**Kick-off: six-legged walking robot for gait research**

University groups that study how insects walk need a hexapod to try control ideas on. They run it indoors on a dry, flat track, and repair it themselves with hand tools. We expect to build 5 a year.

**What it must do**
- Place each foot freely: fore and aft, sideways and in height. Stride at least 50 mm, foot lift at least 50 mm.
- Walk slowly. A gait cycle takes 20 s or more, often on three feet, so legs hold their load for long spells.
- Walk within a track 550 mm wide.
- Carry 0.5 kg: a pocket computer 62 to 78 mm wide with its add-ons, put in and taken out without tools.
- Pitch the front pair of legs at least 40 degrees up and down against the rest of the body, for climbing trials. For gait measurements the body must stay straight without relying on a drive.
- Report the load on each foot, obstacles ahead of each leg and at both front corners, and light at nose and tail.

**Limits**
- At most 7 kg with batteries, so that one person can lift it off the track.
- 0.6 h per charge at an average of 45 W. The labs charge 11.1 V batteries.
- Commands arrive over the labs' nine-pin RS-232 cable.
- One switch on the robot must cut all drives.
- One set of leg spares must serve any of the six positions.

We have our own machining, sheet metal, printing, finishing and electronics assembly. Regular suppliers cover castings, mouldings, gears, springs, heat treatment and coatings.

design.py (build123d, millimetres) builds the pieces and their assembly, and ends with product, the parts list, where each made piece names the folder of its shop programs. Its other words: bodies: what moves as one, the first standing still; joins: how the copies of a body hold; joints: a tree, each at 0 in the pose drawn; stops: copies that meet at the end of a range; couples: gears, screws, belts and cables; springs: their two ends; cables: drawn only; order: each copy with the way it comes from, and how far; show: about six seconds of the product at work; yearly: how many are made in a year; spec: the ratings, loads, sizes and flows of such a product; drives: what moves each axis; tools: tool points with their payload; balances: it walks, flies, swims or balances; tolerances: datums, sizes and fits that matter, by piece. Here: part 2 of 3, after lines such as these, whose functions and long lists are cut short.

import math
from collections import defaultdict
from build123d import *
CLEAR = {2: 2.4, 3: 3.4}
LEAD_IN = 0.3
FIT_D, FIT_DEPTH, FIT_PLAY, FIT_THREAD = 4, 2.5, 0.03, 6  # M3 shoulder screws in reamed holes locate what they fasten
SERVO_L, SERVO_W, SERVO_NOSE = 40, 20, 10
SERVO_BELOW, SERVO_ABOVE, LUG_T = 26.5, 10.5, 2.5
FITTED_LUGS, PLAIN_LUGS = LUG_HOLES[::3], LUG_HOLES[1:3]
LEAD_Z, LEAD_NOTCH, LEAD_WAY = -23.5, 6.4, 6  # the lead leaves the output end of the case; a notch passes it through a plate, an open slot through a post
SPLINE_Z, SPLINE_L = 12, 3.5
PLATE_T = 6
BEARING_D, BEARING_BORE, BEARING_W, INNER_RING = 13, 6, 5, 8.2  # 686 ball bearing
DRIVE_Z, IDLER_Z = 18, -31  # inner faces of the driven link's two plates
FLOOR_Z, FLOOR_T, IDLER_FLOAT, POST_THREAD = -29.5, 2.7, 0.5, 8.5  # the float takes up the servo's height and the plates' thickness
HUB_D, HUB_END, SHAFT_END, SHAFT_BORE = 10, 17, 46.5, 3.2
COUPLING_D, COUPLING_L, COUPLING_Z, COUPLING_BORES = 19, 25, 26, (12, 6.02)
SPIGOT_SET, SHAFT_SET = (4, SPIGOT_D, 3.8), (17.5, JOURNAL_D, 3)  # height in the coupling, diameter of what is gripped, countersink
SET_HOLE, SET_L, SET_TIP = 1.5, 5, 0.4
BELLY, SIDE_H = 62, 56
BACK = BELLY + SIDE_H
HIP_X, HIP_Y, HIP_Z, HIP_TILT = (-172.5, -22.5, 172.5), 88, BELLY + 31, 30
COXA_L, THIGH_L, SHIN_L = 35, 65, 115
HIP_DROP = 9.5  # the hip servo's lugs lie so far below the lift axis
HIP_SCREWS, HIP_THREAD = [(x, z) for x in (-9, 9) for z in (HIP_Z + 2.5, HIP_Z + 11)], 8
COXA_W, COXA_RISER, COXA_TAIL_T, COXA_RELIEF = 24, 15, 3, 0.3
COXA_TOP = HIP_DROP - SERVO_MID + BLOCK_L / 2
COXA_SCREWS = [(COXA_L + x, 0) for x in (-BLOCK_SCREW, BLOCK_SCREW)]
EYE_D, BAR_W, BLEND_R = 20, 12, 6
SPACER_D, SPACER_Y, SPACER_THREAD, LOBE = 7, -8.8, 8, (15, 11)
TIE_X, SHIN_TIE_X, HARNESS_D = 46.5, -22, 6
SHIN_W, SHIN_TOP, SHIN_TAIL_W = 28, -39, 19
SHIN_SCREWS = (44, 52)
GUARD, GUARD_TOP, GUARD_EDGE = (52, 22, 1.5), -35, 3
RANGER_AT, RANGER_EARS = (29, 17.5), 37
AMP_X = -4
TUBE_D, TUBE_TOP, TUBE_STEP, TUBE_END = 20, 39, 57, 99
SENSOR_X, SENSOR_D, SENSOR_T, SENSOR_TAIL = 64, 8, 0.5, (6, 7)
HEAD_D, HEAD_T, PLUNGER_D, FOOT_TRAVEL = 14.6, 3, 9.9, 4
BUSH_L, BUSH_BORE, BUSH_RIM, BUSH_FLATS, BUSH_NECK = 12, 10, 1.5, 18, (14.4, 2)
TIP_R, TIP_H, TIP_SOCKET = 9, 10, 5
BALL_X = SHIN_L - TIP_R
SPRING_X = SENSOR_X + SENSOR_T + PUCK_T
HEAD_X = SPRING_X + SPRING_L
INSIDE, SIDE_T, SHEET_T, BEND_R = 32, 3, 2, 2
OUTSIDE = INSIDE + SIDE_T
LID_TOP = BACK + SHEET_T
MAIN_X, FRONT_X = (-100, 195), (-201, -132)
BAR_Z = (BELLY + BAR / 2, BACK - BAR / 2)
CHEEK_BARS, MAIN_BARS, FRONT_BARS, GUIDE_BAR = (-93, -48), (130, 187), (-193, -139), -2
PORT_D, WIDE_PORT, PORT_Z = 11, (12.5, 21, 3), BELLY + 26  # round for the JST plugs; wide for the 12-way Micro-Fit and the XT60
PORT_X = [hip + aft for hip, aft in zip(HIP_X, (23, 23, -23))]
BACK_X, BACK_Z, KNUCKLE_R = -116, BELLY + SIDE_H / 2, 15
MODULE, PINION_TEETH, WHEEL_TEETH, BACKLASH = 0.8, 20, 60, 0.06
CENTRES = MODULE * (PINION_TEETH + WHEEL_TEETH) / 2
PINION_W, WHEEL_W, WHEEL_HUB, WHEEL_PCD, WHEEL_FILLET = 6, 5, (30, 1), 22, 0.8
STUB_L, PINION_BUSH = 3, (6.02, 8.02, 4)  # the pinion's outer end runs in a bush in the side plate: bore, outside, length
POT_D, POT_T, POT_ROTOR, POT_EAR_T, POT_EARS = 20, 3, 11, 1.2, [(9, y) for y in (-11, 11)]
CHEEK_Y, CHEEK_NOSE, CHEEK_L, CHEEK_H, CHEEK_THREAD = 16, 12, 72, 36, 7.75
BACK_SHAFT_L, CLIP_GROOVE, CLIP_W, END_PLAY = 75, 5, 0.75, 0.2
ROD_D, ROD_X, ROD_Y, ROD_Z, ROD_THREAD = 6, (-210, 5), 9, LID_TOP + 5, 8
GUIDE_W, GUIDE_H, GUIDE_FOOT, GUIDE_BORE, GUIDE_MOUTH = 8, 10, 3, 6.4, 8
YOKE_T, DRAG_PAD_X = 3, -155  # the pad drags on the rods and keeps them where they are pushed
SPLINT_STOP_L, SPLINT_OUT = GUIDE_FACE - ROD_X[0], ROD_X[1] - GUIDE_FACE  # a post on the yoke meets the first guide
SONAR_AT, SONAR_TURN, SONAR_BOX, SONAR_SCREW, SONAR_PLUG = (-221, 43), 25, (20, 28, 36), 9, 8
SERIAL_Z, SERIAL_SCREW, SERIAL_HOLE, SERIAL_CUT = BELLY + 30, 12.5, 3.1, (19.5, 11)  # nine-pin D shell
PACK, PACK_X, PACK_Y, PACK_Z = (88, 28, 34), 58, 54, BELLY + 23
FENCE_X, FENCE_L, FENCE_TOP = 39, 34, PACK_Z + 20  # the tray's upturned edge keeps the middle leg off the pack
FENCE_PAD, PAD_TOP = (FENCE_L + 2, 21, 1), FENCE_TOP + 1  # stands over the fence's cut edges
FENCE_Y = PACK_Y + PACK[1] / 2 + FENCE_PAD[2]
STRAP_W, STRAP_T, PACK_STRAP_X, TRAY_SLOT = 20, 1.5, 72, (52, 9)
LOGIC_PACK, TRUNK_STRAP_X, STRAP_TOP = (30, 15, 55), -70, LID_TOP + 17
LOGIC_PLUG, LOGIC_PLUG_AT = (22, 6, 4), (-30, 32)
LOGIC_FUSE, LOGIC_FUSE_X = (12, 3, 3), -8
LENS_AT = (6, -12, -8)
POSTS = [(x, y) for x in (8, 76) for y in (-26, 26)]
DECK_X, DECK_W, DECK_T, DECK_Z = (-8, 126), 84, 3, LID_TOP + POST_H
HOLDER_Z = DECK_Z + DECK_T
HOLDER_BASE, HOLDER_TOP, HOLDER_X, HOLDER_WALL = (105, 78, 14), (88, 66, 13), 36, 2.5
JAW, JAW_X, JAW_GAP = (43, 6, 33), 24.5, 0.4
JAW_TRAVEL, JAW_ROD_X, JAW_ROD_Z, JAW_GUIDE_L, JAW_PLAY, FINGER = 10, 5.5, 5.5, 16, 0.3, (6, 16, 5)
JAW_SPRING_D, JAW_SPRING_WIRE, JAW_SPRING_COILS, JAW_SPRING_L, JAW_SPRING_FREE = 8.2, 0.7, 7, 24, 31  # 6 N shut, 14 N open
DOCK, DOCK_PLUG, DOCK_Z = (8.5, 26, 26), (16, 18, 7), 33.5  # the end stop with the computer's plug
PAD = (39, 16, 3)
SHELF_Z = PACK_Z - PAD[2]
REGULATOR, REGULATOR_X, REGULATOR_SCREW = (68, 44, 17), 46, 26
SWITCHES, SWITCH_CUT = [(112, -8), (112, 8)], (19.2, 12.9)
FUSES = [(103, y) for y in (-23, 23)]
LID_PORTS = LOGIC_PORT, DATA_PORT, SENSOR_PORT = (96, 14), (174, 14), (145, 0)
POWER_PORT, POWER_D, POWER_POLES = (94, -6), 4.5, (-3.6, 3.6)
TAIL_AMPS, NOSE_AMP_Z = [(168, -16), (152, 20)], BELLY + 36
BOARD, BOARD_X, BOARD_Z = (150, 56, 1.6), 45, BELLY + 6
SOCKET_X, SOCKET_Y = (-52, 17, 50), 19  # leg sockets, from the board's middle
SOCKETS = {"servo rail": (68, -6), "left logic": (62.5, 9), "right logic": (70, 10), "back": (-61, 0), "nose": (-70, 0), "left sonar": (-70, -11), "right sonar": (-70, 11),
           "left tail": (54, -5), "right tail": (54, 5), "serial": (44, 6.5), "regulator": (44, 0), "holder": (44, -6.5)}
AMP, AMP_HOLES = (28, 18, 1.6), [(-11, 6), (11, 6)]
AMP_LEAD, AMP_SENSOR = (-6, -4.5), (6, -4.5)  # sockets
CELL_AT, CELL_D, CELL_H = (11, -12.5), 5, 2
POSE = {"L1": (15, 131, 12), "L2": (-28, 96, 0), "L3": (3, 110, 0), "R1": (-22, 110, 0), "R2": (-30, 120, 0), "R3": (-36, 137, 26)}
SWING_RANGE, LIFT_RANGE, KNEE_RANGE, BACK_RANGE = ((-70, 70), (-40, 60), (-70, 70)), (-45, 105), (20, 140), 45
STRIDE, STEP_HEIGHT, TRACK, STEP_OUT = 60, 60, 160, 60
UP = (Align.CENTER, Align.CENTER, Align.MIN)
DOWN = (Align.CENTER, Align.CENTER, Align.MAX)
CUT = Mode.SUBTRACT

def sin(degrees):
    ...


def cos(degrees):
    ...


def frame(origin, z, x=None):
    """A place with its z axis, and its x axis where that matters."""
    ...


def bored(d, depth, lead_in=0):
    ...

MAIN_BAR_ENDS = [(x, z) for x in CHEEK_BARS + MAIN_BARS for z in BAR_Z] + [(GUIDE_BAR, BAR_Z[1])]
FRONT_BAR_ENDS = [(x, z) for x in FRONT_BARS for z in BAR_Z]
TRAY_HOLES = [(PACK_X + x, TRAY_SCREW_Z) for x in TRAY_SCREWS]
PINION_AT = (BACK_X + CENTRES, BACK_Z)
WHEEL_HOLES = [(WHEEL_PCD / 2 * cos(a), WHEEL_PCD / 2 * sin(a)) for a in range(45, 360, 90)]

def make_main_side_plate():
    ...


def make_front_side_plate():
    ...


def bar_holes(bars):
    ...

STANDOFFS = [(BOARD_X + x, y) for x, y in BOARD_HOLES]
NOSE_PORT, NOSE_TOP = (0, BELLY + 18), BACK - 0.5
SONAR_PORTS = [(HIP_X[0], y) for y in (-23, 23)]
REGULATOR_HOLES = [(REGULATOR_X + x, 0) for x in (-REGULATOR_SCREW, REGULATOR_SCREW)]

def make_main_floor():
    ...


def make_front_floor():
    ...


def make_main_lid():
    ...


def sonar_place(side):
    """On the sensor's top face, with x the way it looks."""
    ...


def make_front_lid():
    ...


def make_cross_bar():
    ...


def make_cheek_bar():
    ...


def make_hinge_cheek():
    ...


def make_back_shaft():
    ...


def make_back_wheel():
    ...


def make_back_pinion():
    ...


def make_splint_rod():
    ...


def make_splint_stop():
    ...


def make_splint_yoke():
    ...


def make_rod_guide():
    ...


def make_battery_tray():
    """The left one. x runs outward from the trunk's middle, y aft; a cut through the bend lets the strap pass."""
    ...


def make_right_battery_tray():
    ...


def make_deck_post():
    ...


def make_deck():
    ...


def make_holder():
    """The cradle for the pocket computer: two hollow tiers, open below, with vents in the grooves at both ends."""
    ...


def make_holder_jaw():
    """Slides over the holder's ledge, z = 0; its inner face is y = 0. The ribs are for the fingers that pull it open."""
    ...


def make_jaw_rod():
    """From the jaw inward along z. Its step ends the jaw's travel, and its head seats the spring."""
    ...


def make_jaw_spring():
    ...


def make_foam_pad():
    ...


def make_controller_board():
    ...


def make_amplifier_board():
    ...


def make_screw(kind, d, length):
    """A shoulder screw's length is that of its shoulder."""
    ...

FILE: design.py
def make_foot_sensor():
    """A film, whose tail leaves the tube along x and turns up beside it."""
    (width, rise), out = SENSOR_TAIL, TUBE_D / 2 + 0.2
    with BuildPart() as sensor:
        Cylinder(SENSOR_D / 2, SENSOR_T, align=UP)
        with BuildSketch(Plane.XZ):
            Polygon((0, 0), (out, 0), (out, -rise), (out + SENSOR_T, -rise), (out + SENSOR_T, SENSOR_T), (0, SENSOR_T), align=None)
        extrude(amount=width / 2, both=True)
    return sensor.part


def make_range_sensor():
    """Infrared ranger with two ears, the first at the origin; it looks along z."""
    with BuildPart() as sensor:
        with BuildSketch():
            with Locations((RANGER_EARS / 2, 0)):
                SlotCenterToCenter(RANGER_EARS, 7.5)
                with GridLocations(RANGER_EARS, 0, 2, 1):
                    Circle(3.2 / 2, mode=CUT)
        extrude(amount=1.5)
        with Locations((RANGER_EARS / 2, 0)):
            Box(29.5, 13, 7.2, align=UP)
            Box(28, 8.4, 13.5, align=UP)
        with Locations((9, 0, 13.5)):
            bored(6, 1)
        with Locations((26, 0, 13.5)):
            Box(10, 6, 1, align=DOWN, mode=CUT)
    return sensor.part


def make_sonar():
    with BuildPart() as sonar:
        Box(*SONAR_BOX, align=DOWN)
        fillet(sonar.edges().filter_by(Axis.Z), 3)
        with Locations(frame((SONAR_BOX[0] / 2 + 11, 0, -26), (1, 0, 0))):
            Cylinder(8, 12, align=DOWN)
            bored(13, 1)
        Cylinder(4, SONAR_PLUG, align=UP)
        with GridLocations(0, 2 * SONAR_SCREW, 1, 2):
            bored(3, 10)
    return sonar.part


def soft_box(size, radius):
    with BuildPart() as box:
        Box(*size, align=UP)
        fillet(box.edges(), radius)
    return box.part


def band(points, radius, thickness, width):
    """A closed strap round a convex outline."""
    with BuildPart() as strap:
        with BuildSketch() as inside:
            Polygon(*points, align=None)
            fillet(inside.vertices(), radius)
        with BuildSketch(mode=Mode.PRIVATE) as loop:
            offset(inside.sketch, thickness)
            add(inside.sketch, mode=CUT)
        extrude(loop.sketch, width / 2, both=True)
    return strap.part


def make_pack_strap():
    y, low, high = PACK[1] / 2, -SHEET_T - PAD[2], PACK[2]
    return band([(-y, low), (y, low), (y, high), (-y, high)], 0.1, STRAP_T, STRAP_W)


def make_trunk_strap():
    y, low = OUTSIDE + PAD[2] + LOGIC_PACK[1], BELLY - SHEET_T
    return band([(-y, low), (y, low), (y, LID_TOP), (24, STRAP_TOP), (-24, STRAP_TOP), (-y, LID_TOP)], 6, STRAP_T, STRAP_W)


def make_cable_tie():
    y = BAR_W / 2
    return band([(-y, 0), (-y, -PLATE_T), (-2, -PLATE_T - 6.6), (2, -PLATE_T - 6.6), (y, -PLATE_T), (y, 0)], 0.05, 1, 2.5)


def make_shin_tie():
    """Round the knee servo, the guard and the end of the harness; x points ahead, y away from the trunk."""
    top, floor, half, side = -SERVO_ABOVE - PLATE_T / 2, -FLOOR_Z - PLATE_T / 2, SHIN_W / 2, SERVO_W / 2
    guard, crown = -half - GUARD[2], half + HARNESS_D + 0.5
    return band([(top, -side), (-GUARD_EDGE, guard), (GUARD[1] - GUARD_EDGE, guard), (floor, -side), (floor, side), (8, crown), (3, crown), (top, side)], 0.05, 1, 2.5)


def make_regulator():
    with BuildPart() as regulator:
        Box(*REGULATOR, align=UP)
        with Locations((0, 0, REGULATOR[2])):
            with GridLocations(6, 0, 10, 1):
                Box(3, REGULATOR[1], 6, align=DOWN, mode=CUT)
        with Locations(*[frame((x, 0, 0), (0, 0, -1)) for x in (-REGULATOR_SCREW, REGULATOR_SCREW)]):
            bored(3, 6)
    return regulator.part


def make_switch():
    with BuildPart() as switch:
        Box(21, 15, 2, align=UP)
        Box(19, 12.7, 11, align=DOWN)
        with GridLocations(7, 7, 2, 2):
            Box(0.8, 4.8, 17, align=DOWN)
        with BuildSketch(Plane.XZ):
            Polygon((-8.3, 2), (8.3, 2), (8.3, 5), (0, 3.1), (-8.3, 3.1), align=None)
            for end in (-1, 1):
                Polygon((end * 9.4, -DECK_T - 0.05), (end * 10.1, -DECK_T - 0.05), (end * 9.4, -9), align=None)  # catch
        extrude(amount=5, both=True)
    return switch.part


def make_fuse_holder():
    with BuildPart() as holder:
        Box(10, 14, 3, align=UP)
        with Locations((0, -11, 0)):
            Box(28, 12, 22, align=UP)
        fillet(holder.faces().sort_by(Axis.Z)[-1].edges(), 3)
        with Locations((0, 0, 3)):
            bored(CLEAR[3], 3)
    return holder.part


def d_shell(z, height, play=0, mode=Mode.ADD):
    with BuildSketch(Plane.XY.offset(z)) as shell:
        Trapezoid(17.5 + play, 8.4 + play, 80)
        fillet(shell.vertices(), 2)
    extrude(shell.sketch, height, mode=mode)


def make_serial_socket():
    with BuildPart() as socket:
        Box(31, 12.5, 1, align=UP)
        d_shell(-6, 6, 1)
        d_shell(1, 6)
        with GridLocations(2 * SERIAL_SCREW, 0, 2, 1):
            Cylinder(2.5, 6, align=UP)
            Cylinder(3 / 2, 6, align=UP, mode=CUT)
    return socket.part


def make_serial_adapter():
    with BuildPart() as adapter:
        Box(34, 16, 16, align=UP)
        fillet(adapter.edges().filter_by(Axis.Z), 2)
        Box(19.5, 10.5, 5, align=DOWN)
        d_shell(-5, 6, -0.04, CUT)
        d_shell(16, 6)
    return adapter.part


def make_serial_plug():
    with BuildPart() as plug:
        with BuildSketch(Plane.XZ):
            Polygon((-16, 0), (16, 0), (16, 15), (7, 29), (-7, 29), (-16, 15), align=None)
        extrude(amount=7.5, both=True)
        fillet(plug.edges(), 2)
        with Locations((0, 0, 29)):
            Cone(5, 3.5, 7, align=UP)
            with GridLocations(2 * SERIAL_SCREW, 0, 2, 1):
                Cylinder(2.5, 15, align=DOWN)  # thumb screws
        d_shell(0, 6, -0.04, CUT)
    return plug.part


def make_alarm():
    with BuildPart() as alarm:
        Box(12, 24, 40, align=(Align.MIN, Align.CENTER, Align.MAX))
        fillet(alarm.edges().filter_by(Axis.Z), 2)
        with Locations(frame(LENS_AT, (0, -1, 0))):
            bored(8, 6)
    return alarm.part


def make_alarm_lens():
    with BuildPart() as lens:
        Cylinder(4, 6, align=DOWN)
        Cylinder(4, 5, align=UP)
        fillet(lens.edges().sort_by(Axis.Z)[-1], 3.5)
    return lens.part


def make_pack_plug():
    with BuildPart() as plug:
        Box(18, 8, 16)
        fillet(plug.edges().filter_by(Axis.X), 2)
    return plug.part


# Where everything goes
# Every machine screw carries a nylon locking patch, which is safe in the sensors' ABS.
SCREWS = {f"Screw M3x{length}": ("ISO7380", 3, length) for length in (5, 6, 8, 10, 12, 16, 18, 20)}
SCREWS |= {"Centre screw": ("ISO4762", 3, 35), "Set screw": ("ISO4027", 4, SET_L), "Board screw": ("ISO7045", 2, 4), "Short shoulder screw": ("shoulder", 3, 4), "Long shoulder screw": ("shoulder", 3, 10)}
places, bodies = defaultdict(list), defaultdict(list, trunk=[])
joins, joints, stops, springs, drives, cables, groups, light_sensors = [], [], [], [], [], [], [], []
X, Y, Z = (1, 0, 0), (0, 1, 0), (0, 0, 1)


def put(piece, at, body):
    """Places a copy on a body, and gives its name."""
    places[piece].append(at)
    bodies[body].append(last(piece))
    return last(piece)


def last(piece):
    return f"{piece}-{len(places[piece])}"


def point(at, *xyz):
    return [round(v, 4) for v in (at * Pos(*xyz)).position]


def way(at, *xyz):
    return [round(v, 6) for v in ((at * Pos(*xyz)).position - at.position).normalized()]


def step(copies, at=Location(), towards=Z, travel=30):
    """A step of the assembly: the copies come from that direction of the place at."""
    return {"put": [copies] if isinstance(copies, str) else list(copies), "from": way(at, *towards), "travel": travel}


def group(name, *steps):
    """Steps that are done aside; the first only lays its pieces down."""
    groups.append({"group": name, "steps": [{"put": steps[0]["put"]}, *steps[1:]]})
    return "@" + name


def screws(piece, body, at, spots, towards=Z):
    """Places screws with their heads toward one direction of the place at, and gives their step."""
    return step([put(piece, at * frame(spot, towards), body) for spot in spots], at, towards, SCREWS[piece][2] + FIT_THREAD + 2)


def hinge(name, on, moves, at, axis, limits, drawn=0):
    joints.append({"name": name, "type": "hinge", "on": on, "moves": moves, "at": point(at, 0, 0, 0), "axis": way(at, *axis), "range": [round(v - drawn, 2) for v in limits]})


def split_bearing(at, seat, inner_body, outer_body, pin=None, piece="Bearing"):
    """A bearing that turns, pressed into its seat; on a pin it is set with retaining compound of a grade that comes apart."""
    rings = [put(f"{piece} outer ring", at, outer_body), put(f"{piece} inner ring", at, inner_body)]
    joins.append([rings[0], seat, "press"])
    if pin:
        joins.append([rings[1], pin, "glue"])
    return rings


def servo_joint(name, carrier, driven, at, turned_at, plate=None):
    """A servo at its place on the carrier, and what turns with its output. Gives the steps for servo and for coupling."""
    unit = [put("Servo case", at, carrier), put("Servo output", turned_at, driven)]
    drives.append({"joint": name, "by": unit, "rated": 1.5, "peak": 2.9, "speed": 350, "brake": False})  # peak is the stall torque at 7.4 V; rated is an estimate, about half of it
    fit = [step(unit, at, Z, 45), step(put("Stirrup", at, carrier), at, (0, -1, 0), 30)] if plate else [step(unit, at, Y, 30)]
    fit.append(screws("Long shoulder screw" if plate else "Short shoulder screw", carrier, at, [(x, y, LUG_T) for x, y in FITTED_LUGS]))
    fit.append(screws("Screw M3x16" if plate else "Screw M3x10", carrier, at, [(x, y, LUG_T) for x, y in PLAIN_LUGS]))
    fit.append(step(put("Joint shaft", turned_at * Pos(0, 0, SPLINE_Z), driven), at, Z, 10))
    fit.append(screws("Centre screw", driven, turned_at, [(0, 0, SHAFT_END)]))
    couple = [step(put("Coupling", turned_at * Pos(0, 0, COUPLING_Z), driven), at, Z, 30),
              *[screws("Set screw", driven, turned_at, [(0, side * ((d - mouth + SET_TIP) / 2 + SET_L), COUPLING_Z + z) for z, d, mouth in (SPIGOT_SET, SHAFT_SET)], (0, side, 0)) for side in (-1, 1)]]
    return fit, couple


def drive_bearing(at, seat, body):
    bearing = put("Drive bearing", at * Pos(0, 0, DRIVE_Z), body)
    joins.append([bearing, seat, "press"])
    return bearing


def amplifier(at, body):
    return [step(put("Amplifier board", at, body), at, Z, 10), screws("Board screw", body, at, [(x, y, AMP[2]) for x, y in AMP_HOLES])]


def light_sensor(at, body, sheet):
    cell = put("Photoresistor", at * Pos(*CELL_AT), body)
    joins.append([cell, sheet, "glue"])
    light_sensors.append((body, at))
    return [*amplifier(at, body), step(cell, at, Z, 10)]


def grommets(piece, body, at, spots):
    """Grommets in the holes of the sheet that was placed last."""
    return step([put(piece, at * Pos(*spot), body) for spot in spots], at, Z, 8)


def side_of(leg):
    return -1 if leg[0] == "L" else 1


def hip_frame(leg):
    """x outward along link 1, z up the swing axis."""
    side = side_of(leg)
    return Pos(HIP_X[int(leg[1]) - 1], side * HIP_Y, HIP_Z) * Rot(0, 0, 90 * side) * Rot(0, HIP_TILT, 0)


def lift_for(leg, swing, knee, height):
    """The thigh's lift that brings the foot to this height."""
    pivot = hip_frame(leg) * Rot(0, 0, side_of(leg) * swing) * Pos(COXA_L, 0, 0)
    along, across = way(pivot, *X)[2], way(pivot, *Z)[2]
    ahead, below = THIGH_L + BALL_X * cos(knee), BALL_X * sin(knee)
    rise = (height + TIP_R - pivot.position.Z) / math.hypot(ahead, below) / math.hypot(along, across)
    return math.degrees(math.asin(rise) - math.atan2(along, across) + math.atan2(below, ahead))


ANGLES = {leg: (swing, lift_for(leg, swing, knee, height), knee) for leg, (swing, knee, height) in POSE.items()}


def leg_frames(leg):
    side, (swing, lift, knee) = side_of(leg), ANGLES[leg]
    coxa = hip_frame(leg) * Rot(0, 0, side * swing)
    thigh = coxa * Pos(COXA_L, 0, 0) * Rot(0, -lift, 0)
    return hip_frame(leg), coxa, thigh, thigh * Pos(THIGH_L, 0, 0) * Rot(0, knee, 0)


def shin_amplifier(leg):
    side = side_of(leg)
    return leg_frames(leg)[3] * frame((AMP_X, side * AMP_HOLES[0][1], SHIN_W / 2), Z, (-side, 0, 0))


def build_leg(leg, trunk):
    """Places one leg, and gives its group. Left and right legs are the same pieces, with the couplings toward the tail."""
    side, (swing, lift, knee) = side_of(leg), ANGLES[leg]
    hip, coxa, thigh, shin = leg_frames(leg)
    link, femur, tibia, foot = (f"{leg} {part}" for part in ("coxa", "thigh", "shin", "foot"))
    tail, lugs = (0, -side, 0), (0, -side * PLATE_T / 2, 0)
    hinge(f"{leg} swing", trunk, link, coxa, (0, 0, side), SWING_RANGE[int(leg[1]) - 1], swing)
    hinge(f"{leg} lift", link, femur, thigh, (0, -1, 0), LIFT_RANGE, lift)
    hinge(f"{leg} knee", femur, tibia, shin, Y, KNEE_RANGE, knee)

    # Hip and link 1
    at1, yoke = hip * frame((0, 0, -HIP_DROP), Z, (-1, 0, 0)), coxa * Pos(0, 0, -HIP_DROP)
    mount = put("Hip mount", at1, trunk)
    fit1, couple1 = servo_joint(f"{leg} swing", trunk, link, at1, yoke, mount)
    top = put("Coxa top plate", yoke * Pos(0, 0, DRIVE_Z), link)
    bottom = put("Coxa bottom plate", yoke * Pos(0, 0, IDLER_Z - PLATE_T), link)
    top_group = group(f"{leg} coxa top", step(top), step(drive_bearing(yoke, top, link), yoke, (0, 0, -1), 15))
    bottom_group = group(f"{leg} coxa bottom", step(bottom), step(split_bearing(yoke * Pos(0, 0, IDLER_Z - BEARING_W), bottom, trunk, link, last("Stirrup")), yoke, Z, 10))
    at2, out2 = coxa * Pos(COXA_L, 0, 0) * frame(lugs, tail, (0, 0, -1)), thigh * frame(lugs, tail, X)
    fit2, couple2 = servo_joint(f"{leg} lift", link, femur, at2, out2)
    block_group = group(f"{leg} coxa block", step(put("Coxa block", at2, link)), *fit2)

    # Shin and foot
    at3, out3 = shin * frame(lugs, tail, (-1, 0, 0)), thigh * Pos(THIGH_L, 0, 0) * frame(lugs, tail, X)
    plate = put("Shin plate", shin * Rot(90, 0, 0), tibia)
    fit3, couple3 = servo_joint(f"{leg} knee", tibia, femur, at3, out3, plate)
    down, ahead = shin * frame((0, 0, 0), X, (0, side, 0)), (0, side, 0)
    tube, sensor = put("Shin tube", down, tibia), put("Foot sensor", down * Pos(0, 0, SENSOR_X), tibia)
    puck, spring = put("Foot puck", down * Pos(0, 0, SENSOR_X + SENSOR_T), tibia), put("Foot spring", down * Pos(0, 0, SPRING_X), tibia)
    plunger, bush = put("Foot plunger", down * Pos(0, 0, HEAD_X), foot), put("Foot bush", down * Pos(0, 0, TUBE_END - BUSH_L), tibia)
    tip = put("Foot tip", down * Pos(0, 0, SHIN_L - TIP_H), foot)
    joins.extend([[sensor, tube, "glue"], [tip, plunger, "glue"]])
    joints.append({"name": f"{leg} foot", "type": "slide", "on": tibia, "moves": foot, "at": point(down, 0, 0, TUBE_END), "axis": way(down, 0, 0, -1), "range": [0, FOOT_TRAVEL]})
    stops.extend([{"joint": f"{leg} foot", "at": 0, "between": [plunger, bush]}, {"joint": f"{leg} foot", "at": FOOT_TRAVEL, "between": [plunger, tube]}])
    springs.append({"copy": spring, "from": [tibia, point(down, 0, 0, SPRING_X)], "to": [foot, point(down, 0, 0, HEAD_X)]})
    seated = {"put": [sensor], "path": [[round(travel * v, 4) for v in way(down, *towards)] for towards, travel in ((Z, SENSOR_T + LEAD_IN), (X, 18))]}
    foot_group = group(f"{leg} foot", step(tube), seated, *[step(copy, down, Z, 40) for copy in (puck, spring, plunger, bush, tip)])
    ranger = shin * frame((RANGER_AT[0], side * PLATE_T / 2, RANGER_AT[1]), ahead, X)
    shin_group = group(f"{leg} shin", step(plate), *fit3, step(foot_group, shin, tail, 25), screws("Screw M3x12", tibia, shin, [(x, side * PLATE_T / 2, 0) for x in SHIN_SCREWS], ahead),
                       step(put("Range sensor", ranger, tibia), ranger, Z, 30), screws("Screw M3x6", tibia, ranger, [(x, 0, 1.5) for x in (0, RANGER_EARS)]), *amplifier(shin_amplifier(leg), tibia),
                       step(put("Shin guard", shin * frame((0, 0, -(SHIN_W + GUARD[2]) / 2), (0, 0, side), X), tibia), shin, (0, 0, -1), 10),
                       screws("Board screw", tibia, shin, [(AMP_X + x, 0, -SHIN_W / 2 - GUARD[2]) for x, _ in AMP_HOLES], (0, 0, -1)))

    # Thigh
    bars = thigh * Pos(THIGH_L / 2, 0, 0) * frame(lugs, tail, (side, 0, 0))
    drive_bar, idler_bar = put("Thigh drive bar", bars * Pos(0, 0, DRIVE_Z), femur), put("Thigh idler bar", bars * Pos(0, 0, IDLER_Z - PLATE_T), femur)
    drive_group = group(f"{leg} drive bar", step(drive_bar), step([drive_bearing(at, drive_bar, femur) for at in (out2, out3)], bars, (0, 0, -1), 10),
                        step(put("Thigh spacer", bars * Pos(0, SPACER_Y, IDLER_Z), femur), bars, (0, 0, -1), 10), screws("Screw M3x10", femur, bars, [(0, SPACER_Y, DRIVE_Z + PLATE_T)]))
    idler_group = group(f"{leg} idler bar", step(idler_bar), *[step(split_bearing(at * Pos(0, 0, IDLER_Z - BEARING_W), idler_bar, body, femur, last(pin)), bars, Z, 10)
                                                              for at, body, pin in ((out2, link, "Coxa block"), (out3, tibia, "Stirrup"))])
    tie = put("Cable tie", bars * frame((side * (TIE_X - THIGH_L / 2), 0, IDLER_Z), X, Y), femur)
    shin_tie = put("Shin tie", shin * frame((SHIN_TIE_X, 0, 0), (side, 0, 0), ahead), tibia)
    joins.extend([[tie, idler_bar, "tie"], [shin_tie, last("Stirrup"), "tie"]])  # both go round the harness too

    return group(f"{leg} leg", step(mount), *fit1, step(top_group, yoke, Z, 40), *couple1, step(block_group, yoke, X, 40),
                 screws("Short shoulder screw", link, yoke, [(x, y, COXA_TOP + COXA_TAIL_T) for x, y in COXA_SCREWS]),
                 step(bottom_group, yoke, (0, 0, -1), 20), screws("Long shoulder screw", link, yoke, [(x, y, IDLER_Z - PLATE_T) for x, y in COXA_SCREWS], (0, 0, -1)),
                 step(drive_group, bars, Z, 90), step(shin_group, bars, (0, 0, -1), 90), step(idler_group, bars, (0, 0, -1), 20),
                 screws("Screw M3x10", femur, bars, [(0, SPACER_Y, IDLER_Z - PLATE_T)], (0, 0, -1)), *couple2, *couple3, {"put": [tie, shin_tie], "in_place": "tied"})


def build_flank(piece, body, side, legs):
    """A side plate with its legs, which are screwed on from inside."""
    at = Location(Plane.XZ.offset(INSIDE if side < 0 else -OUTSIDE))
    steps = [step(put(piece, at, body)), grommets("Harness grommet", body, at, [(PORT_X[int(leg[1]) - 1], PORT_Z) for leg in legs])]
    if "L2" in legs:
        bush = put("Pinion bush", at * Pos(*PINION_AT), body)
        joins.append([bush, last(piece), "press"])  # the plate centres itself on the pinion before its screws are tightened
        steps.append(step(bush, at, Z, 8))
    for leg in legs:
        hip_x = HIP_X[int(leg[1]) - 1]
        steps += [step(build_leg(leg, body), towards=(0, side, 0), travel=30), screws("Screw M3x10", body, Location(), [(hip_x + x, side * INSIDE, z) for x, z in HIP_SCREWS], (0, -side, 0))]
    return group(f"{legs[0][0]} {piece.lower()}", *steps)


def plate_screws(piece, body, spots, z, towards=Z):
    return screws(piece, body, Location(), [(x, y, z) for x, y in spots], towards)


def flank_screws(piece, body, spots, side, y=OUTSIDE):
    return screws(piece, body, Location(), [(x, side * y, z) for x, z in spots], (0, side, 0))


def bars_at(piece, body, spots):
    return [put(piece, Pos(x, 0, z), body) for x, z in spots]


def build_core():
    """The main trunk's floor with its bars, the back joint's drive and the controller board."""
    under, floor = (0, 0, -1), put("Main floor", Location(), "trunk")
    cheeks = []
    for side in (-1, 1):
        at = frame((BACK_X, side * CHEEK_Y, BACK_Z), (0, side, 0), X)
        cheek = put("Hinge cheek", at, "trunk")
        steps = [step(cheek), step(split_bearing(at * Pos(0, 0, PLATE_T - BEARING_W), cheek, "head", "trunk", piece="Back bearing"), at, Z, 10)]
        if side < 0:
            servo = at * Pos(CENTRES, 0, -LUG_T)
            meshed = servo * Rot(0, 0, 180 / PINION_TEETH)
            unit = [put("Back servo case", servo, "trunk"), put("Back servo output", meshed, "back pinion")]
            face = at * Pos(0, 0, PLATE_T)
            drives.append({"joint": "back", "by": unit, "rated": 4.3, "peak": 8.3, "speed": 115, "brake": False})
            joints.append({"name": "back pinion", "type": "hinge", "on": "trunk", "moves": "back pinion", "at": point(servo, 0, 0, SPLINE_Z), "axis": Y})
            steps += [step(unit, at, under, 30), screws("Short shoulder screw", "trunk", servo, [(x, y, 0) for x, y in FITTED_LUGS], under),
                      screws("Screw M3x10", "trunk", servo, [(x, y, 0) for x, y in PLAIN_LUGS], under),
                      step([put("Back potentiometer", face, "trunk"), put("Back potentiometer rotor", face, "head")], at, Z, 15), screws("Board screw", "trunk", face, [(x, y, POT_EAR_T) for x, y in POT_EARS]),
                      step(put("Back pinion", meshed * Pos(0, 0, SPLINE_Z), "back pinion"), at, Z, 10), screws("Screw M3x10", "back pinion", servo, [(0, 0, SPLINE_Z + PINION_W + STUB_L)])]
        cheeks.append(group(f"cheek {len(cheeks) + 1}", *steps))
    standoffs = [put("Standoff", Pos(x, y, BELLY - SHEET_T), "trunk") for x, y in STANDOFFS]
    joins.extend([standoff, floor, "press"] for standoff in standoffs)  # they are self-clinching
    wall = frame((MAIN_X[1] + SHEET_T, 0, SERIAL_Z), X, Y)
    return group("core", step(floor), step(standoffs, towards=under, travel=15), step(put("Serial socket", wall, "trunk"), wall, Z, 15),
                 screws("Screw M3x6", "trunk", wall, [(x, 0, -SHEET_T) for x in (-SERIAL_SCREW, SERIAL_SCREW)], under),
                 step(bars_at("Cross bar", "trunk", [(x, BAR_Z[0]) for x in MAIN_BARS]), towards=(0, 1, 0), travel=75), plate_screws("Screw M3x10", "trunk", bar_holes(MAIN_BARS), BELLY - SHEET_T, under),
                 step(bars_at("Cheek bar", "trunk", [(x, BAR_Z[0]) for x in CHEEK_BARS])), *[step(cheek, travel=50) for cheek in cheeks],
                 plate_screws("Screw M3x18", "trunk", bar_holes(CHEEK_BARS), BELLY - SHEET_T, under),
                 step(put("Controller board", Pos(BOARD_X, 0, BOARD_Z), "trunk"), travel=60), plate_screws("Screw M3x6", "trunk", STANDOFFS, BOARD_Z + BOARD[2]))


def build_jaw(side):
    """A jaw of the holder. Its rod and spring come up from below and go out through the guide, and the jaw is screwed on from outside."""
    body = "left jaw" if side < 0 else "right jaw"
    at = frame((JAW_X, side * HOLDER_TOP[1] / 2, HOLDER_Z + HOLDER_BASE[2]), Z, (side, 0, 0))
    inward = at * frame((JAW_ROD_X, 0, JAW_ROD_Z), (0, -1, 0), X)
    rod, spring = put("Jaw rod", inward, body), put("Jaw spring", inward * Pos(0, 0, JAW_GUIDE_L), "trunk")
    jaw, pad = put("Holder jaw", at, body), put("Foam pad", at * frame((0, 0, JAW[2] - PAD[1] / 2 - 2), (0, -1, 0), X), body)
    joins.append([pad, jaw, "glue"])
    joints.append({"name": body, "type": "slide", "on": "trunk", "moves": body, "at": point(inward, 0, 0, 0), "axis": [0, side, 0], "range": [0, JAW_TRAVEL]})
    stops.extend([{"joint": body, "at": 0, "between": [jaw, "Holder-1"]}, {"joint": body, "at": JAW_TRAVEL, "between": [rod, "Holder-1"]}])
    springs.append({"copy": spring, "from": ["trunk", point(inward, 0, 0, JAW_GUIDE_L)], "to": [body, point(inward, 0, 0, JAW_GUIDE_L + JAW_SPRING_L)]})
    sprung = group(f"{body} rod", step(rod), step(spring, inward, (0, 0, -1), 45))
    return {"put": [sprung], "path": [[0, -side * (JAW_GUIDE_L + 0.5), 0], [0, 0, -35]]}, [step(jaw, at, Y, 20), screws("Screw M3x10", body, at, [(JAW_ROD_X, JAW[1] - 3, JAW_ROD_Z)], Y), step(pad, travel=30)]


def build_deck():
    """The main lid with guides and regulator; over it the deck with switches and holder."""
    under = (0, 0, -1)
    lid = group("main lid", step(put("Main lid", Pos(0, 0, BACK), "trunk")), grommets("Lid grommet", "trunk", Pos(0, 0, BACK), LID_PORTS), grommets("Power grommet", "trunk", Pos(0, 0, BACK), [POWER_PORT]),
                step(put("Servo regulator", Pos(REGULATOR_X, 0, LID_TOP), "trunk")), plate_screws("Screw M3x6", "trunk", REGULATOR_HOLES, BACK, under),
                step([put("Deck post", Pos(x, y, LID_TOP), "trunk") for x, y in POSTS]), plate_screws("Screw M3x10", "trunk", POSTS, BACK, under),
                *[s for x, y in TAIL_AMPS for s in light_sensor(Pos(x, y, LID_TOP), "trunk", "Main lid-1")])
    deck, switches = put("Deck", Pos(0, 0, DECK_Z), "trunk"), [put("Switch", Pos(x, y, HOLDER_Z), "trunk") for x, y in SWITCHES]
    joins.extend([switch, deck, "snap"] for switch in switches)
    deck = group("deck", step(deck), step(switches), step([put("Fuse holder", Pos(x, y, HOLDER_Z) * Rot(0, 0, 180 * (y > 0)), "trunk") for x, y in FUSES]), plate_screws("Screw M3x6", "trunk", FUSES, HOLDER_Z + 3))
    holder, dock = put("Holder", Pos(HOLDER_X, 0, HOLDER_Z), "trunk"), put("Dock plug", Pos(HOLDER_X + HOLDER_TOP[0] / 2, 0, HOLDER_Z + DOCK_Z), "trunk")
    joins.append([dock, holder, "glue"])
    rods, (left, right) = zip(build_jaw(-1), build_jaw(1))
    steps = [step(holder), *rods, *left, *right, step(dock, towards=X, travel=20)]
    return [step(lid, travel=80), step([put("Rod guide", Pos(x, 0, LID_TOP), "trunk") for x in (CHEEK_BARS[0], GUIDE_BAR)]),
            plate_screws("Screw M3x20", "trunk", bar_holes(CHEEK_BARS[:1]), LID_TOP + GUIDE_FOOT), plate_screws("Screw M3x18", "trunk", bar_holes(CHEEK_BARS[1:]), LID_TOP),
            plate_screws("Screw M3x12", "trunk", bar_holes([GUIDE_BAR]), LID_TOP + GUIDE_FOOT), plate_screws("Screw M3x10", "trunk", bar_holes(MAIN_BARS), LID_TOP),
            step(deck, travel=60), step(group("holder", *steps)), plate_screws("Screw M3x12", "trunk", POSTS, HOLDER_Z + 3)]

def build_head():
    """The front trunk, closed on the back shaft, and its steps."""
    under, left, right = (0, 0, -1), (0, -1, 0), Y
    across = frame((BACK_X, 0, BACK_Z), Y, X)
    hinge("back", "trunk", "head", across, Z, (-BACK_RANGE, BACK_RANGE))
    joints[-1]["after"] = {"splint": SPLINT_OUT}
    floor = group("front floor", step(put("Front floor", Location(), "head")), grommets("Lid grommet", "head", Location(Plane.YZ.offset(FRONT_X[0] - SHEET_T)), [NOSE_PORT]),
                  step(bars_at("Cross bar", "head", [(x, BAR_Z[0]) for x in FRONT_BARS])),
                  plate_screws("Screw M3x10", "head", bar_holes(FRONT_BARS), BELLY - SHEET_T, under), *light_sensor(frame((FRONT_X[0] - SHEET_T, 0, NOSE_AMP_Z), (-1, 0, 0), left), "head", "Front floor-1"))
    steps = [step(put("Back shaft", across, "head"), across, Z, 80), step(put("Back wheel", across * Pos(0, 0, -INSIDE), "head"), towards=left, travel=20),
             step(build_flank("Front side plate", "head", -1, ["L1"]), towards=left, travel=30), flank_screws("Screw M3x8", "head", [(BACK_X + x, BACK_Z + z) for x, z in WHEEL_HOLES], -1),
             step(build_flank("Front side plate", "head", 1, ["R1"]), towards=right, travel=30),
             step([put("Shaft clip", across * Pos(0, 0, side * (OUTSIDE + END_PLAY + CLIP_W / 2) - 0.35) * Rot(0, 0, 90), "head") for side in (-1, 1)], travel=15),
             step(floor, towards=under, travel=70), step(bars_at("Cross bar", "head", [(x, BAR_Z[1]) for x in FRONT_BARS])),
             *[flank_screws("Screw M3x10", "head", FRONT_BAR_ENDS, side) for side in (-1, 1)]]
    lid = [step(put("Front lid", Pos(0, 0, BACK), "head")), grommets("Lid grommet", "head", Pos(0, 0, BACK), SONAR_PORTS), step(put("Foam pad", Pos(DRAG_PAD_X, 0, LID_TOP) * Rot(0, 0, 90), "head"))]
    joins.append(["Foam pad-1", "Front lid-1", "glue"])
    for side in (-1, 1):
        at = Pos(0, 0, BACK) * sonar_place(side)
        lid += [step(put("Sonar", at, "head"), towards=under), screws("Screw M3x10", "head", at, [(0, y, SHEET_T) for y in (-SONAR_SCREW, SONAR_SCREW)])]
    return steps, [step(group("front lid", *lid), travel=70), step([put("Rod guide", Pos(x, 0, LID_TOP), "head") for x in FRONT_BARS]), plate_screws("Screw M3x12", "head", bar_holes(FRONT_BARS), LID_TOP + GUIDE_FOOT)]


def build_splint():
    """Two rods that keep the back straight in level walking. For climbing they are drawn right out to the front and laid aside; left in, they bear the back drive's stall."""
    at = frame((ROD_X[0], 0, ROD_Z), (-1, 0, 0), Y)
    joints.append({"name": "splint", "type": "slide", "on": "head", "moves": "splint", "at": point(at, 0, 0, 0), "axis": [-1, 0, 0], "range": [0, SPLINT_OUT], "comes_out": True,
                   "holds_by": ["Foam pad-1", "Splint rod-1"]})
    stop = put("Splint stop", at * Pos(0, 0, -SPLINT_STOP_L), "splint")
    stops.append({"joint": "splint", "at": 0, "between": [stop, "Rod guide-1"]})
    return group("splint", step(put("Splint yoke", at, "splint")), step([stop, *[put("Splint rod", at * Pos(x, 0, 0), "splint") for x in (-ROD_Y, ROD_Y)]], towards=X, travel=10),
                 screws("Screw M3x10", "splint", at, [(x, 0, YOKE_T) for x in (-ROD_Y, 0, ROD_Y)]))


def build_supply():
    steps, logic = [], []
    for side, colour, shelf in ((-1, "Black", "Battery tray"), (1, "Red", "Right battery tray")):
        tray = put(shelf, Pos(PACK_X, 0, 0) * Rot(0, 0, 90 * side), "trunk")
        pack = put("Servo pack", Pos(PACK_X, side * PACK_Y, PACK_Z), "trunk")
        strap = put(f"{colour} pack strap", frame((PACK_STRAP_X, side * PACK_Y, PACK_Z), X, Y), "trunk")
        logic.append(put("Logic pack", Pos(TRUNK_STRAP_X, side * (OUTSIDE + PAD[2] + LOGIC_PACK[1] / 2), BACK - LOGIC_PACK[2]), "trunk"))
        pads = [put("Foam pad", Pos(PACK_X + x, side * PACK_Y, SHELF_Z), "trunk") for x in (-22, 22)]
        pads.append(put("Fence pad", frame((FENCE_X, side * FENCE_Y, PAD_TOP - FENCE_PAD[1] / 2), (0, -side, 0), X), "trunk"))
        flank_pad = put("Foam pad", frame((TRUNK_STRAP_X, side * OUTSIDE, BACK_Z), (0, side, 0), Z), "trunk")
        # The straps close by hook and loop
        joins.extend([[strap, pack, "tie"], [strap, tray, "tie"], [flank_pad, f"Main side plate-{len(logic)}", "glue"], *([pad, tray, "glue"] for pad in pads)])
        steps += [step(tray, towards=(0, 0, -1), travel=25), flank_screws("Screw M3x5", "trunk", TRAY_HOLES, side, OUTSIDE + SHEET_T), step(pads, travel=30),
                  {"put": [pack], "path": [[0, 0, PAD_TOP - PACK_Z + 0.5], [0, side * 3, 0], [0, 0, 60]]}, {"put": [strap], "in_place": "threaded"}, step(flank_pad, travel=80), step(logic[-1], travel=80)]
    strap = put("Trunk strap", frame((TRUNK_STRAP_X, 0, 0), X, Y), "trunk")
    end = Pos(PACK_X + PACK[0] / 2, -PACK_Y, PACK_Z + PACK[2] - 5)
    alarm, lamp = put("Voltage alarm", end, "trunk"), put("Alarm lens", end * frame(LENS_AT, (0, -1, 0)), "trunk")
    joins.extend([*([strap, copy, "tie"] for copy in logic), [alarm, "Servo pack-1", "glue"]])  # the alarm sits on a hook-and-loop pad and comes off
    return steps + [{"put": [strap], "in_place": "tied"}, step([alarm, lamp], travel=80),
                    step([put("Pack plug", Pos(110, side * 70, LID_TOP + 10) * Rot(0, 25, 0), "trunk") for side in (-1, 1)], travel=40),
                    step([put("Logic plug", Pos(LOGIC_PLUG_AT[0], side * LOGIC_PLUG_AT[1], LID_TOP), "trunk") for side in (-1, 1)], travel=40),
                    *[step(put("Logic fuse", Pos(LOGIC_FUSE_X, side * (LOGIC_PLUG_AT[1] + 1.5), LID_TOP), "trunk"), towards=(0, side, 0), travel=5) for side in (-1, 1)]]


def build_robot():
    """Places all copies, and gives the order of assembly."""
    steps = [{"put": [build_core()]}]
    head, head_lid = build_head()
    steps += head[:2]
    for side, legs in ((-1, ["L2", "L3"]), (1, ["R2", "R3"])):
        steps += [step(build_flank("Main side plate", "trunk", side, legs), towards=(0, side, 0), travel=30), flank_screws("Screw M3x10", "trunk", [end for end in MAIN_BAR_ENDS if end[1] == BAR_Z[0]], side)]
    steps += [*head[2:], step(bars_at("Cheek bar", "trunk", [(x, BAR_Z[1]) for x in CHEEK_BARS]) + bars_at("Cross bar", "trunk", [(x, BAR_Z[1]) for x in MAIN_BARS + (GUIDE_BAR,)])),
              *[flank_screws("Screw M3x10", "trunk", [end for end in MAIN_BAR_ENDS if end[1] == BAR_Z[1]], side) for side in (-1, 1)], *head_lid,
              *build_deck(), step(build_splint(), towards=(-1, 0, 0), travel=230), *build_supply()]
    wall = frame((MAIN_X[1] + SHEET_T, 0, SERIAL_Z), X, Y)
    adapter, plug = put("Serial adapter", wall * Pos(0, 0, 6), "trunk"), put("Serial plug", wall * Pos(0, 0, 22), "trunk")
    joins.extend([[adapter, "Serial socket-1", "press"], [plug, adapter, "press"]])  # held by their contacts' friction, so a tug on the tether pulls them off
    return groups + steps + [step(adapter, wall, Z, 15), step(plug, wall, Z, 15)]


order = build_robot()


# Supply and wiring
# Servo rail: each pack (11.1 V, 1.6 Ah, 40 A) has its own green plug, 20 A fuse and 1.5 mm2 leads to an input of the regulator, which isolates it from the other.
#   The regulator (7.4 V, 40 A; 16 A from each pack when they are nearly flat) feeds controller board J1 through 4 mm2 leads. Walking on three feet takes 11 A, and 31 A with one leg blocked.
#   The controller starts the servos one by one, each at its first pulse, reads the regulator's current monitor at J17, and backs off from a blocked leg.
#   The servo switch is the stop: it opens the regulator's enable line from J17, which cuts all nineteen drives.
# Logic rail: each pack (11.1 V, 0.9 Ah) has its own red plug, 2 A fuse, pole of the logic switch, and socket with a diode (BT1, BT2); fuse and converter on the board (5 V, 1 A).
# Each servo has its own driver and potentiometer, a pulse line, and a 0.5 mm2 pair (6.5 A at stall) behind its own 8 A fuse on the board.
# Each leg: one harness from J2 to J7 with the three servos' lines, 5 V, the foot signal and the range signal; leads branch from it to the servos and sensors.
# Back servo: J8. It turns 270 degrees, and closes its loop on the potentiometer on the back's axis, which turns 90.
# Sonars (11.1 V): J9, J10. Light sensors at nose and tail (5 V): J11 to J13. Serial socket: J15. Dock plug in the holder: J16.
# No lead fits a socket of another pin-out: legs Micro-Fit 12, back servo VH 3, sonars EH 3, light sensors PH 3, serial ZH 3, dock GH 4, regulator PicoBlade 3, logic packs XH 2.
PLUG_Z, AMP_PLUG = BOARD_Z + BOARD[2] + 10, AMP[2] + 4
BLACK, RED, ORANGE, GREY = "black rubber", "#a01818 plastic", "#d9772a plastic", "#c4c0b8 plastic"


def cable(d, finish, *through):
    cables.append({"d": d, "finish": finish, "through": list(through)})


def on_trunk(x, y, z, *towards, body="trunk"):
    """A point of a cable, with z counted from the lower edge of the side plates."""
    return [body, [x, y, BELLY + z], way(Location(), *towards)]


def plugged(socket, across=0):
    """A cable's end in a socket of the controller board."""
    x, y = SOCKETS[socket]
    return on_trunk(BOARD_X + x, y + across, PLUG_Z - BELLY, 0, 0, -1)


def wire_leg(leg):
    side, row = side_of(leg), int(leg[1]) - 1
    trunk, port, socket, plug = "trunk" if row else "head", PORT_X[row], BOARD_X + SOCKET_X[row], PLUG_Z - BELLY
    frames = dict(zip((trunk, f"{leg} coxa", f"{leg} thigh", f"{leg} shin"), leg_frames(leg)))
    hip, coxa, thigh, shin = frames
    level, behind, lane = PORT_Z - BELLY, port - HIP_X[row], IDLER_Z - PLATE_T / 2 - HARNESS_D / 2 - 0.3

    def on(body, out, aft, up, *towards):
        return [body, point(frames[body], out, -side * aft, up), way(frames[body], towards[0], -side * towards[1], towards[2])]

    def amplified(socket):
        return [shin, point(shin_amplifier(leg), *socket, AMP_PLUG), way(shin_amplifier(leg), 0, 0, -1)]

    fork = on(shin, -29, -6, 16.5, 1, 0, 0)  # where the sensors' leads part, inside the sleeve's end
    inside = [[on_trunk(socket - 24, side * 12, 42, -1, -side * 0.15, 0), on_trunk(-56, side * 8, 42, -1, 0, 0), on_trunk(-92, side * 8, 42, -1, 0, -0.1), on_trunk(BACK_X, side * 8, 36, -1, side * 0.05, -0.4),
               on_trunk(port + 18, side * 9, 30, -0.9, side * 0.2, -0.2, body="head")],
              [on_trunk(socket - 21, side * 15, 39, -1, -side * 0.2, 0), on_trunk(port + 21, side * 10, 33, -1, 0, -0.4)],
              [on_trunk(socket + 22, side * 13, 38, 1, -side * 0.3, -0.1), on_trunk(port - 20, side * 10, 34, 1, 0, -0.4)]][row]
    loop = ([on(hip, 0, 0, -62, 0.4, -1, -0.1), on(coxa, 20, -36, -44, 0.45, -0.45, 0.8)] if behind > 0 else
            [on(hip, 0, 0, -67, 0.75, 0.6, -0.3), on(coxa, 40, -11, -58, 0.3, -0.7, 0.4), on(coxa, 33, -38, -30, -0.1, -0.2, 1)])
    cable(HARNESS_D, BLACK, on_trunk(socket, side * SOCKET_Y, plug, 0, 0, 1), *inside, on_trunk(port, side * INSIDE, level, 0, side, 0, body=trunk), on_trunk(port, side * (OUTSIDE + 2), level, 0, side, 0, body=trunk),
          on(hip, -13, behind, -36, 0.5, 0, -0.67), *loop, on(thigh, 0, lane - 4, 0, 1, 0, 0.2), on(thigh, TIE_X, lane, 0, 1, 0, 0), on(thigh, THIGH_L, lane - 2, 0, 0.8, -0.15, 0.2),
          on(shin, -30, -44, 14, -0.6, 0.1, 0), on(shin, -47, -24, 15, 0, 1, 0.1), fork, on(shin, SHIN_TIE_X + 3, -6, 17.5, 1, 0, 0))
    root, depth = SERVO_NOSE + 2, LEAD_Z + PLATE_T / 2
    low = LEAD_Z - HIP_DROP
    cable(2, ORANGE, on(hip, root, 0, low, 1, 0, 0), on(hip, root + 7, side * 7, low, 0, side, 0), on(hip, root, side * 14, low, -1, 0, 0), on(hip, -8, side * 16, low - 8, -0.4, 0.2 * side, -1),
          on(hip, -3, side * 6, -59, 0.5, -side, -0.5))
    cable(2, ORANGE, on(coxa, COXA_L, depth, root, 0, 0, 1), on(coxa, COXA_L, depth - 1, 17, 0, -0.4, 1), on(coxa, 28, -27, 24, -0.9, -0.3, 0), on(coxa, 16, -25, 12, 0, 0, -1), on(coxa, 19, -25, -14, 0, -0.1, -1),
          on(coxa, 26, -36, -34, 0.3, -0.5, -1))
    cable(2, ORANGE, on(shin, root, depth, 0, 1, 0, 0), on(shin, 15, depth, 0, 1, 0, 0), on(shin, 22, depth, 7, 0, 0, 1), on(shin, 15, depth, 14, -1, 0, 0), on(shin, -12, -20, 14, -1, 0.2, 0), on(shin, -28, -7, 16, -1, 0.6, 0))
    cable(1.6, BLACK, fork, on(shin, AMP_X - side * AMP_LEAD[0] - 5, -8, 23, 1, -0.3, 0.7), amplified(AMP_LEAD))
    cable(1.2, "white plastic", on(shin, SENSOR_X - SENSOR_TAIL[1], -10.5, 0, -1, 0, 0), on(shin, 30, -12, 7, -1, 0, 0.6), on(shin, 10, -12, 26, -1, 0, 0.3), amplified(AMP_SENSOR))
    cable(1.6, "#7a2a20 plastic", fork, on(shin, 0, -4, 23, 1, 0, 0), on(shin, 38, -9, 32, 1, 0, 0.1), on(shin, 47, -7, 24, 0, 0, -1))


def wire_trunk():
    top, deck = LID_TOP - BELLY, HOLDER_Z - BELLY
    tab, regulator, (switch_x, stop_y), logic_y = deck - 16, REGULATOR_X + REGULATOR[0] / 2, SWITCHES[0], SWITCHES[1][1]

    def down(port, x=0, y=0):
        return on_trunk(port[0] + x, port[1] + y, top + 2, 0, 0, -1), on_trunk(port[0] + x, port[1] + y, top - 4, 0, 0, -1)

    for side, flank, (fuse_x, fuse_y) in zip((-1, 1), ("left", "right"), FUSES):
        fuse_y += side * 11
        for shift, finish in ((-1.6, RED), (1.6, BLACK)):
            y = side * 70 + shift
            cable(3, finish, on_trunk(20, side * PACK_Y + shift, 57, 0.6, 0, 1), on_trunk(62, y - side * 5, 78, 1, side * 0.2, 0), on_trunk(102, y, 72, 1, 0, -0.45))
            ends = ([on_trunk(138, side * 57, 72, 0.1, -side * 0.6, 1), on_trunk(124, side * 44, deck + 35, -1, -side * 0.7, 0.4), on_trunk(fuse_x + 6, fuse_y, deck + 22, 0, 0, -1)] if finish == RED else
                    [on_trunk(133, side * 52, 61, 0, -side, 0.1), on_trunk(112, side * 29, top + 6, -1, -side * 0.5, 0), on_trunk(regulator, side * 19, top + 5, -1, 0, 0)])
            cable(3, finish, on_trunk(118, y, 64, 1, 0, -0.45), *ends)
        cable(3, RED, on_trunk(fuse_x + 14, fuse_y, deck + 9, 1, 0, 0), on_trunk(133, side * 27, deck - 2, 0, -side * 0.6, -1), on_trunk(122, side * 19, top + 11, -1, -side * 0.3, 0), on_trunk(regulator, side * 19, top + 12, -1, 0, 0))
        pole, (front, rear) = logic_y + side * 3.5, (LOGIC_PLUG_AT[0] + end * LOGIC_PLUG[0] / 2 for end in (-1, 1))
        for shift, finish in ((1.5, RED), (-1.5, BLACK)):
            y, level = side * (LOGIC_PLUG_AT[1] + shift), top + LOGIC_PLUG[2] / 2
            cable(2, finish, on_trunk(TRUNK_STRAP_X + 15, side * (47 + shift), 50, 1, 0, 0.8), on_trunk(-50, y + side * 7, top + 2, 0.3, -side * 0.9, 0.3), on_trunk(front, y, level, 1, 0, 0))
            run = on_trunk(78, y, top + 4, 1, 0.1, 0.1)
            if finish == RED:
                cable(2, RED, on_trunk(rear, y, level, 1, 0, 0), on_trunk(LOGIC_FUSE_X - LOGIC_FUSE[0] / 2, y, level, 1, 0, 0))
                cable(2, RED, on_trunk(LOGIC_FUSE_X + LOGIC_FUSE[0] / 2, y, level, 1, 0, 0), run, on_trunk(112, side * 31, top + 3, 1, -side * 0.4, 0), on_trunk(125, pole + side * 8, top + 4, 0, -side, 0.4),
                      on_trunk(switch_x + 4, pole, tab + 1, -1, 0, 0))
                cable(2, RED, on_trunk(switch_x - 4, pole, tab + 3, -1, 0.3, 0), *down(LOGIC_PORT, 1.6, side * 1.2), plugged(f"{flank} logic", 1.2))
            else:
                cable(2, BLACK, on_trunk(rear, y, level, 1, 0, 0), run, on_trunk(LOGIC_PORT[0] - side * 5, LOGIC_PORT[1] + side * 10, top + 11, side * 0.5, -side, 0), *down(LOGIC_PORT, -0.6, side * 2.2),
                      plugged(f"{flank} logic", -1.2))
        x, y = SONAR_PORTS[side > 0]
        cable(4, GREY, ["head", point(Pos(0, 0, BACK) * sonar_place(side), 0, 0, SONAR_PLUG), Z], on_trunk(-201, side * 34, top + 25, 1, -side * 0.4, 0, body="head"), on_trunk(x, y, top + 2, 0, 0, -1, body="head"),
              on_trunk(x, y, top - 4, 0, 0, -1, body="head"), on_trunk(-142, side * 10, 15, 1, 0, -0.1, body="head"), on_trunk(-100, side * 10, 13.8, 1, 0, 0), on_trunk(-57, side * 10, 13.8, 0.7, 0.1, 0.5), on_trunk(-39, side * 10, 29, 1, 0, 0.2), plugged(f"{flank} sonar"))
    for pole, finish in zip(POWER_POLES, (BLACK, RED)):
        cable(POWER_D, finish, on_trunk(regulator, POWER_PORT[1] + pole, top + 14, 1, 0, 0), on_trunk(POWER_PORT[0], POWER_PORT[1] + pole, top, 0, 0, -1), down(POWER_PORT, 0, pole)[1], plugged("servo rail", pole))
    cable(2, GREY, on_trunk(regulator, 12, top + 12, 1, 0, 0), *down(LOGIC_PORT, -2.3), plugged("regulator", 1.5))
    cable(1.2, GREY, on_trunk(regulator, 3, top + 14, 1, 0, 0), on_trunk(105, 0, top + 12, 1, 0, 0), on_trunk(switch_x + 3.5, stop_y + 6, tab + 5, 1, -1, 0))
    cable(1.2, GREY, on_trunk(switch_x - 4, stop_y + 3.5, tab + 3, -1, 0.6, 0), *down(LOGIC_PORT), plugged("regulator", -1.5))
    for y, finish in ((-1, RED), (1, BLACK)):
        cable(1.6, finish, on_trunk(94, y - PACK_Y, 57, 0.3, 0, 1), on_trunk(101, y - PACK_Y, 62, 1, 0, -0.1), on_trunk(108, y - PACK_Y, 52, 0, 0, -1))
    lead, level = BACK_X + CENTRES - SERVO_NOSE - 2, BACK_Z - BELLY
    cable(2, ORANGE, on_trunk(lead, LUG_T - CHEEK_Y - LEAD_Z, level, -1, 0, 0), on_trunk(lead - 8, 6, level - 7, 0, -0.4, -1), on_trunk(lead, 4, 12, 1, 0, -0.1), on_trunk(-46, 5, 14, 1, 0, 0),
          on_trunk(-28, 2, 29, 1, -0.1, 0.2), plugged("back"))
    cable(1.6, GREY, on_trunk(BACK_X, -CHEEK_Y - PLATE_T - POT_T / 2, level + POT_D / 2, 0.3, 0, 1), on_trunk(BACK_X + 5, -19, level + 17, 0.6, 0.8, 0.1), on_trunk(BACK_X + 11, -12.5, level + 9, 0.3, 0.1, -1),
          on_trunk(lead + 2, -6, level, 1, 0, 0))
    for body, at in light_sensors:
        cable(1.2, "white plastic", [body, point(at, CELL_AT[0], CELL_AT[1] + CELL_D / 2, CELL_H / 2), way(at, 0.2, -0.1, 1)], [body, point(at, 9, -8, AMP_PLUG + 3.5), way(at, -1, 1, 0.2)],
              [body, point(at, *AMP_SENSOR, AMP_PLUG), way(at, 0, 0, -1)])
    nose = NOSE_PORT[1] - BELLY
    cable(2, ORANGE, on_trunk(FRONT_X[0] - SHEET_T - AMP_PLUG, -AMP_LEAD[0], NOSE_AMP_Z - BELLY + AMP_LEAD[1], -1, 0, 0, body="head"), on_trunk(FRONT_X[0] - 15, 3, nose + 7, 0, -0.4, -1, body="head"),
          on_trunk(FRONT_X[0] - 6, 0, nose, 1, 0, 0, body="head"), on_trunk(FRONT_X[0] + 3, 0, nose, 1, 0, 0, body="head"),
          on_trunk(-142, 0, 15, 1, 0, 0, body="head"), on_trunk(-100, 0, 13.8, 1, 0, 0), on_trunk(-49, 0, 13.8, 1, 0, 0.1), on_trunk(-35, 0, 25, 1, 0, 0.3), plugged("nose"))
    for shift, flank, (x, y) in zip((-1.2, 1.2), ("left", "right"), TAIL_AMPS):
        cable(2, ORANGE, on_trunk(x + AMP_LEAD[0], y + AMP_LEAD[1], top + AMP_PLUG, 0, 0, 1), on_trunk(x + 4, y / 2, top + 22, -0.1, -y / 20, 0.4), on_trunk(SENSOR_PORT[0] + 5, shift, top + 20, -0.8, -0.3, -0.6),
              *down((SENSOR_PORT[0], shift)), on_trunk(122, shift, 39, -1, 0, 0), plugged(f"{flank} tail"))
    cable(3, GREY, on_trunk(MAIN_X[1] - 4, 0, SERIAL_Z - BELLY, -1, 0, 0), on_trunk(125, 3, 28, -1, 0, 0), on_trunk(100, 6, 30, -0.8, 0, -0.1), plugged("serial"))
    cable(5, BLACK, on_trunk(HOLDER_X + HOLDER_TOP[0] / 2 + DOCK_PLUG[0], 0, deck + DOCK_Z, 1, 0, 0), on_trunk(143, 11, deck + 47, 1, 0.15, 0), on_trunk(*DATA_PORT, deck + 12, 0, 0, -1),
          *down(DATA_PORT), on_trunk(157, 10, 35, -1, -0.2, -0.1), on_trunk(103, -6, 35, -0.9, 0, -0.2), plugged("holder"))
    cable(4.5, GREY, on_trunk(MAIN_X[1] + SHEET_T + 58, 0, SERIAL_Z - BELLY, 1, 0, 0), on_trunk(350, 36, -8, 1, 0.3, -0.65), on_trunk(470, 52, 2.5 - BELLY, 1, 0.1, 0))


for leg in POSE:
    wire_leg(leg)
wire_trunk()


def reach_to(leg, ahead, height):
    """The joints' moves that set the foot on its track, so far ahead of the hip and so high."""
    side, hip = side_of(leg), hip_frame(leg)
    out, across, up = (hip.inverse() * Pos(hip.position.X - ahead, side * (TRACK + STEP_OUT * height / STEP_HEIGHT), TIP_R + height)).position
    span = math.hypot(out, across) - COXA_L
    knee = math.acos((span**2 + up**2 - THIGH_L**2 - BALL_X**2) / (2 * THIGH_L * BALL_X))
    lift = math.atan2(up, span) + math.atan2(BALL_X * math.sin(knee), THIGH_L + BALL_X * math.cos(knee))
    angles = (side * math.atan2(across, out), lift, knee)
    return {f"{leg} {name}": round(math.degrees(angle) - drawn, 1) for name, angle, drawn in zip(("swing", "lift", "knee"), angles, ANGLES[leg])}


def gait(phase):
    """The tripod gait at a quarter of its cycle: three feet push back on the floor while three swing ahead."""
    path = ((-STRIDE / 2, 0), (0, STEP_HEIGHT), (STRIDE / 2, 0), (0, 0))
    return {name: angle for k, leg in enumerate(POSE) for name, angle in reach_to(leg, *path[(phase + 2 * k) % 4]).items()}


standing = {name: angle for leg in POSE for name, angle in reach_to(leg, 0, 0).items()}
show = [{"move": gait(1), "seconds": 0.6}, *[{"move": gait(phase), "seconds": 0.45, "steady": True} for phase in range(2, 10)],
        {"move": standing | {"splint": SPLINT_OUT}, "seconds": 0.7}, {"move": {"back": BACK_RANGE}, "seconds": 0.9}, {"move": {"back": 0}, "seconds": 0.7}, {"move": {"splint": 0}, "seconds": 0.5}]

if __name__ == "__main__":
    def copies(name, piece=None):
        piece = piece or make_screw(*SCREWS[name])
        return [at * piece for at in places[name]]

    assembly = Compound(children=[
        *copies("Main side plate", make_main_side_plate()),  # Main side plate
        *copies("Main floor", make_main_floor()),  # Main floor
        *copies("Main lid", make_main_lid()),  # Main lid
        *copies("Front side plate", make_front_side_plate()),  # Front side plate
        *copies("Front floor", make_front_floor()),  # Front floor
        *copies("Front lid", make_front_lid()),  # Front lid
        *copies("Cross bar", make_cross_bar()),  # Cross bar
        *copies("Cheek bar", make_cheek_bar()),  # Cheek bar
        *copies("Hinge cheek", make_hinge_cheek()),  # Hinge cheek
        *copies("Back shaft", make_back_shaft()),  # Back shaft
        *copies("Back wheel", make_back_wheel()),  # Back wheel
        *copies("Back pinion", make_back_pinion()),  # Back pinion
        *copies("Splint rod", make_splint_rod()),  # Splint rod
        *copies("Splint yoke", make_splint_yoke()),  # Splint yoke
        *copies("Splint stop", make_splint_stop()),  # Splint stop
        *copies("Rod guide", make_rod_guide()),  # Rod guide
        *copies("Battery tray", make_battery_tray()),  # Battery tray
        *copies("Right battery tray", make_right_battery_tray()),  # Right battery tray
        *copies("Deck post", make_deck_post()),  # Deck post
        *copies("Deck", make_deck()),  # Deck
        *copies("Holder", make_holder()),  # Holder
        *copies("Holder jaw", make_holder_jaw()),  # Holder jaw
        *copies("Jaw rod", make_jaw_rod()),  # Jaw rod
        *copies("Jaw spring", make_jaw_spring()),  # Jaw spring
        *copies("Foam pad", make_foam_pad()),  # Foam pad
        *copies("Fence pad", Box(*FENCE_PAD, align=UP)),  # Fence pad
        *copies("Controller board", make_controller_board()),  # Controller board
        *copies("Amplifier board", make_amplifier_board()),  # Amplifier board
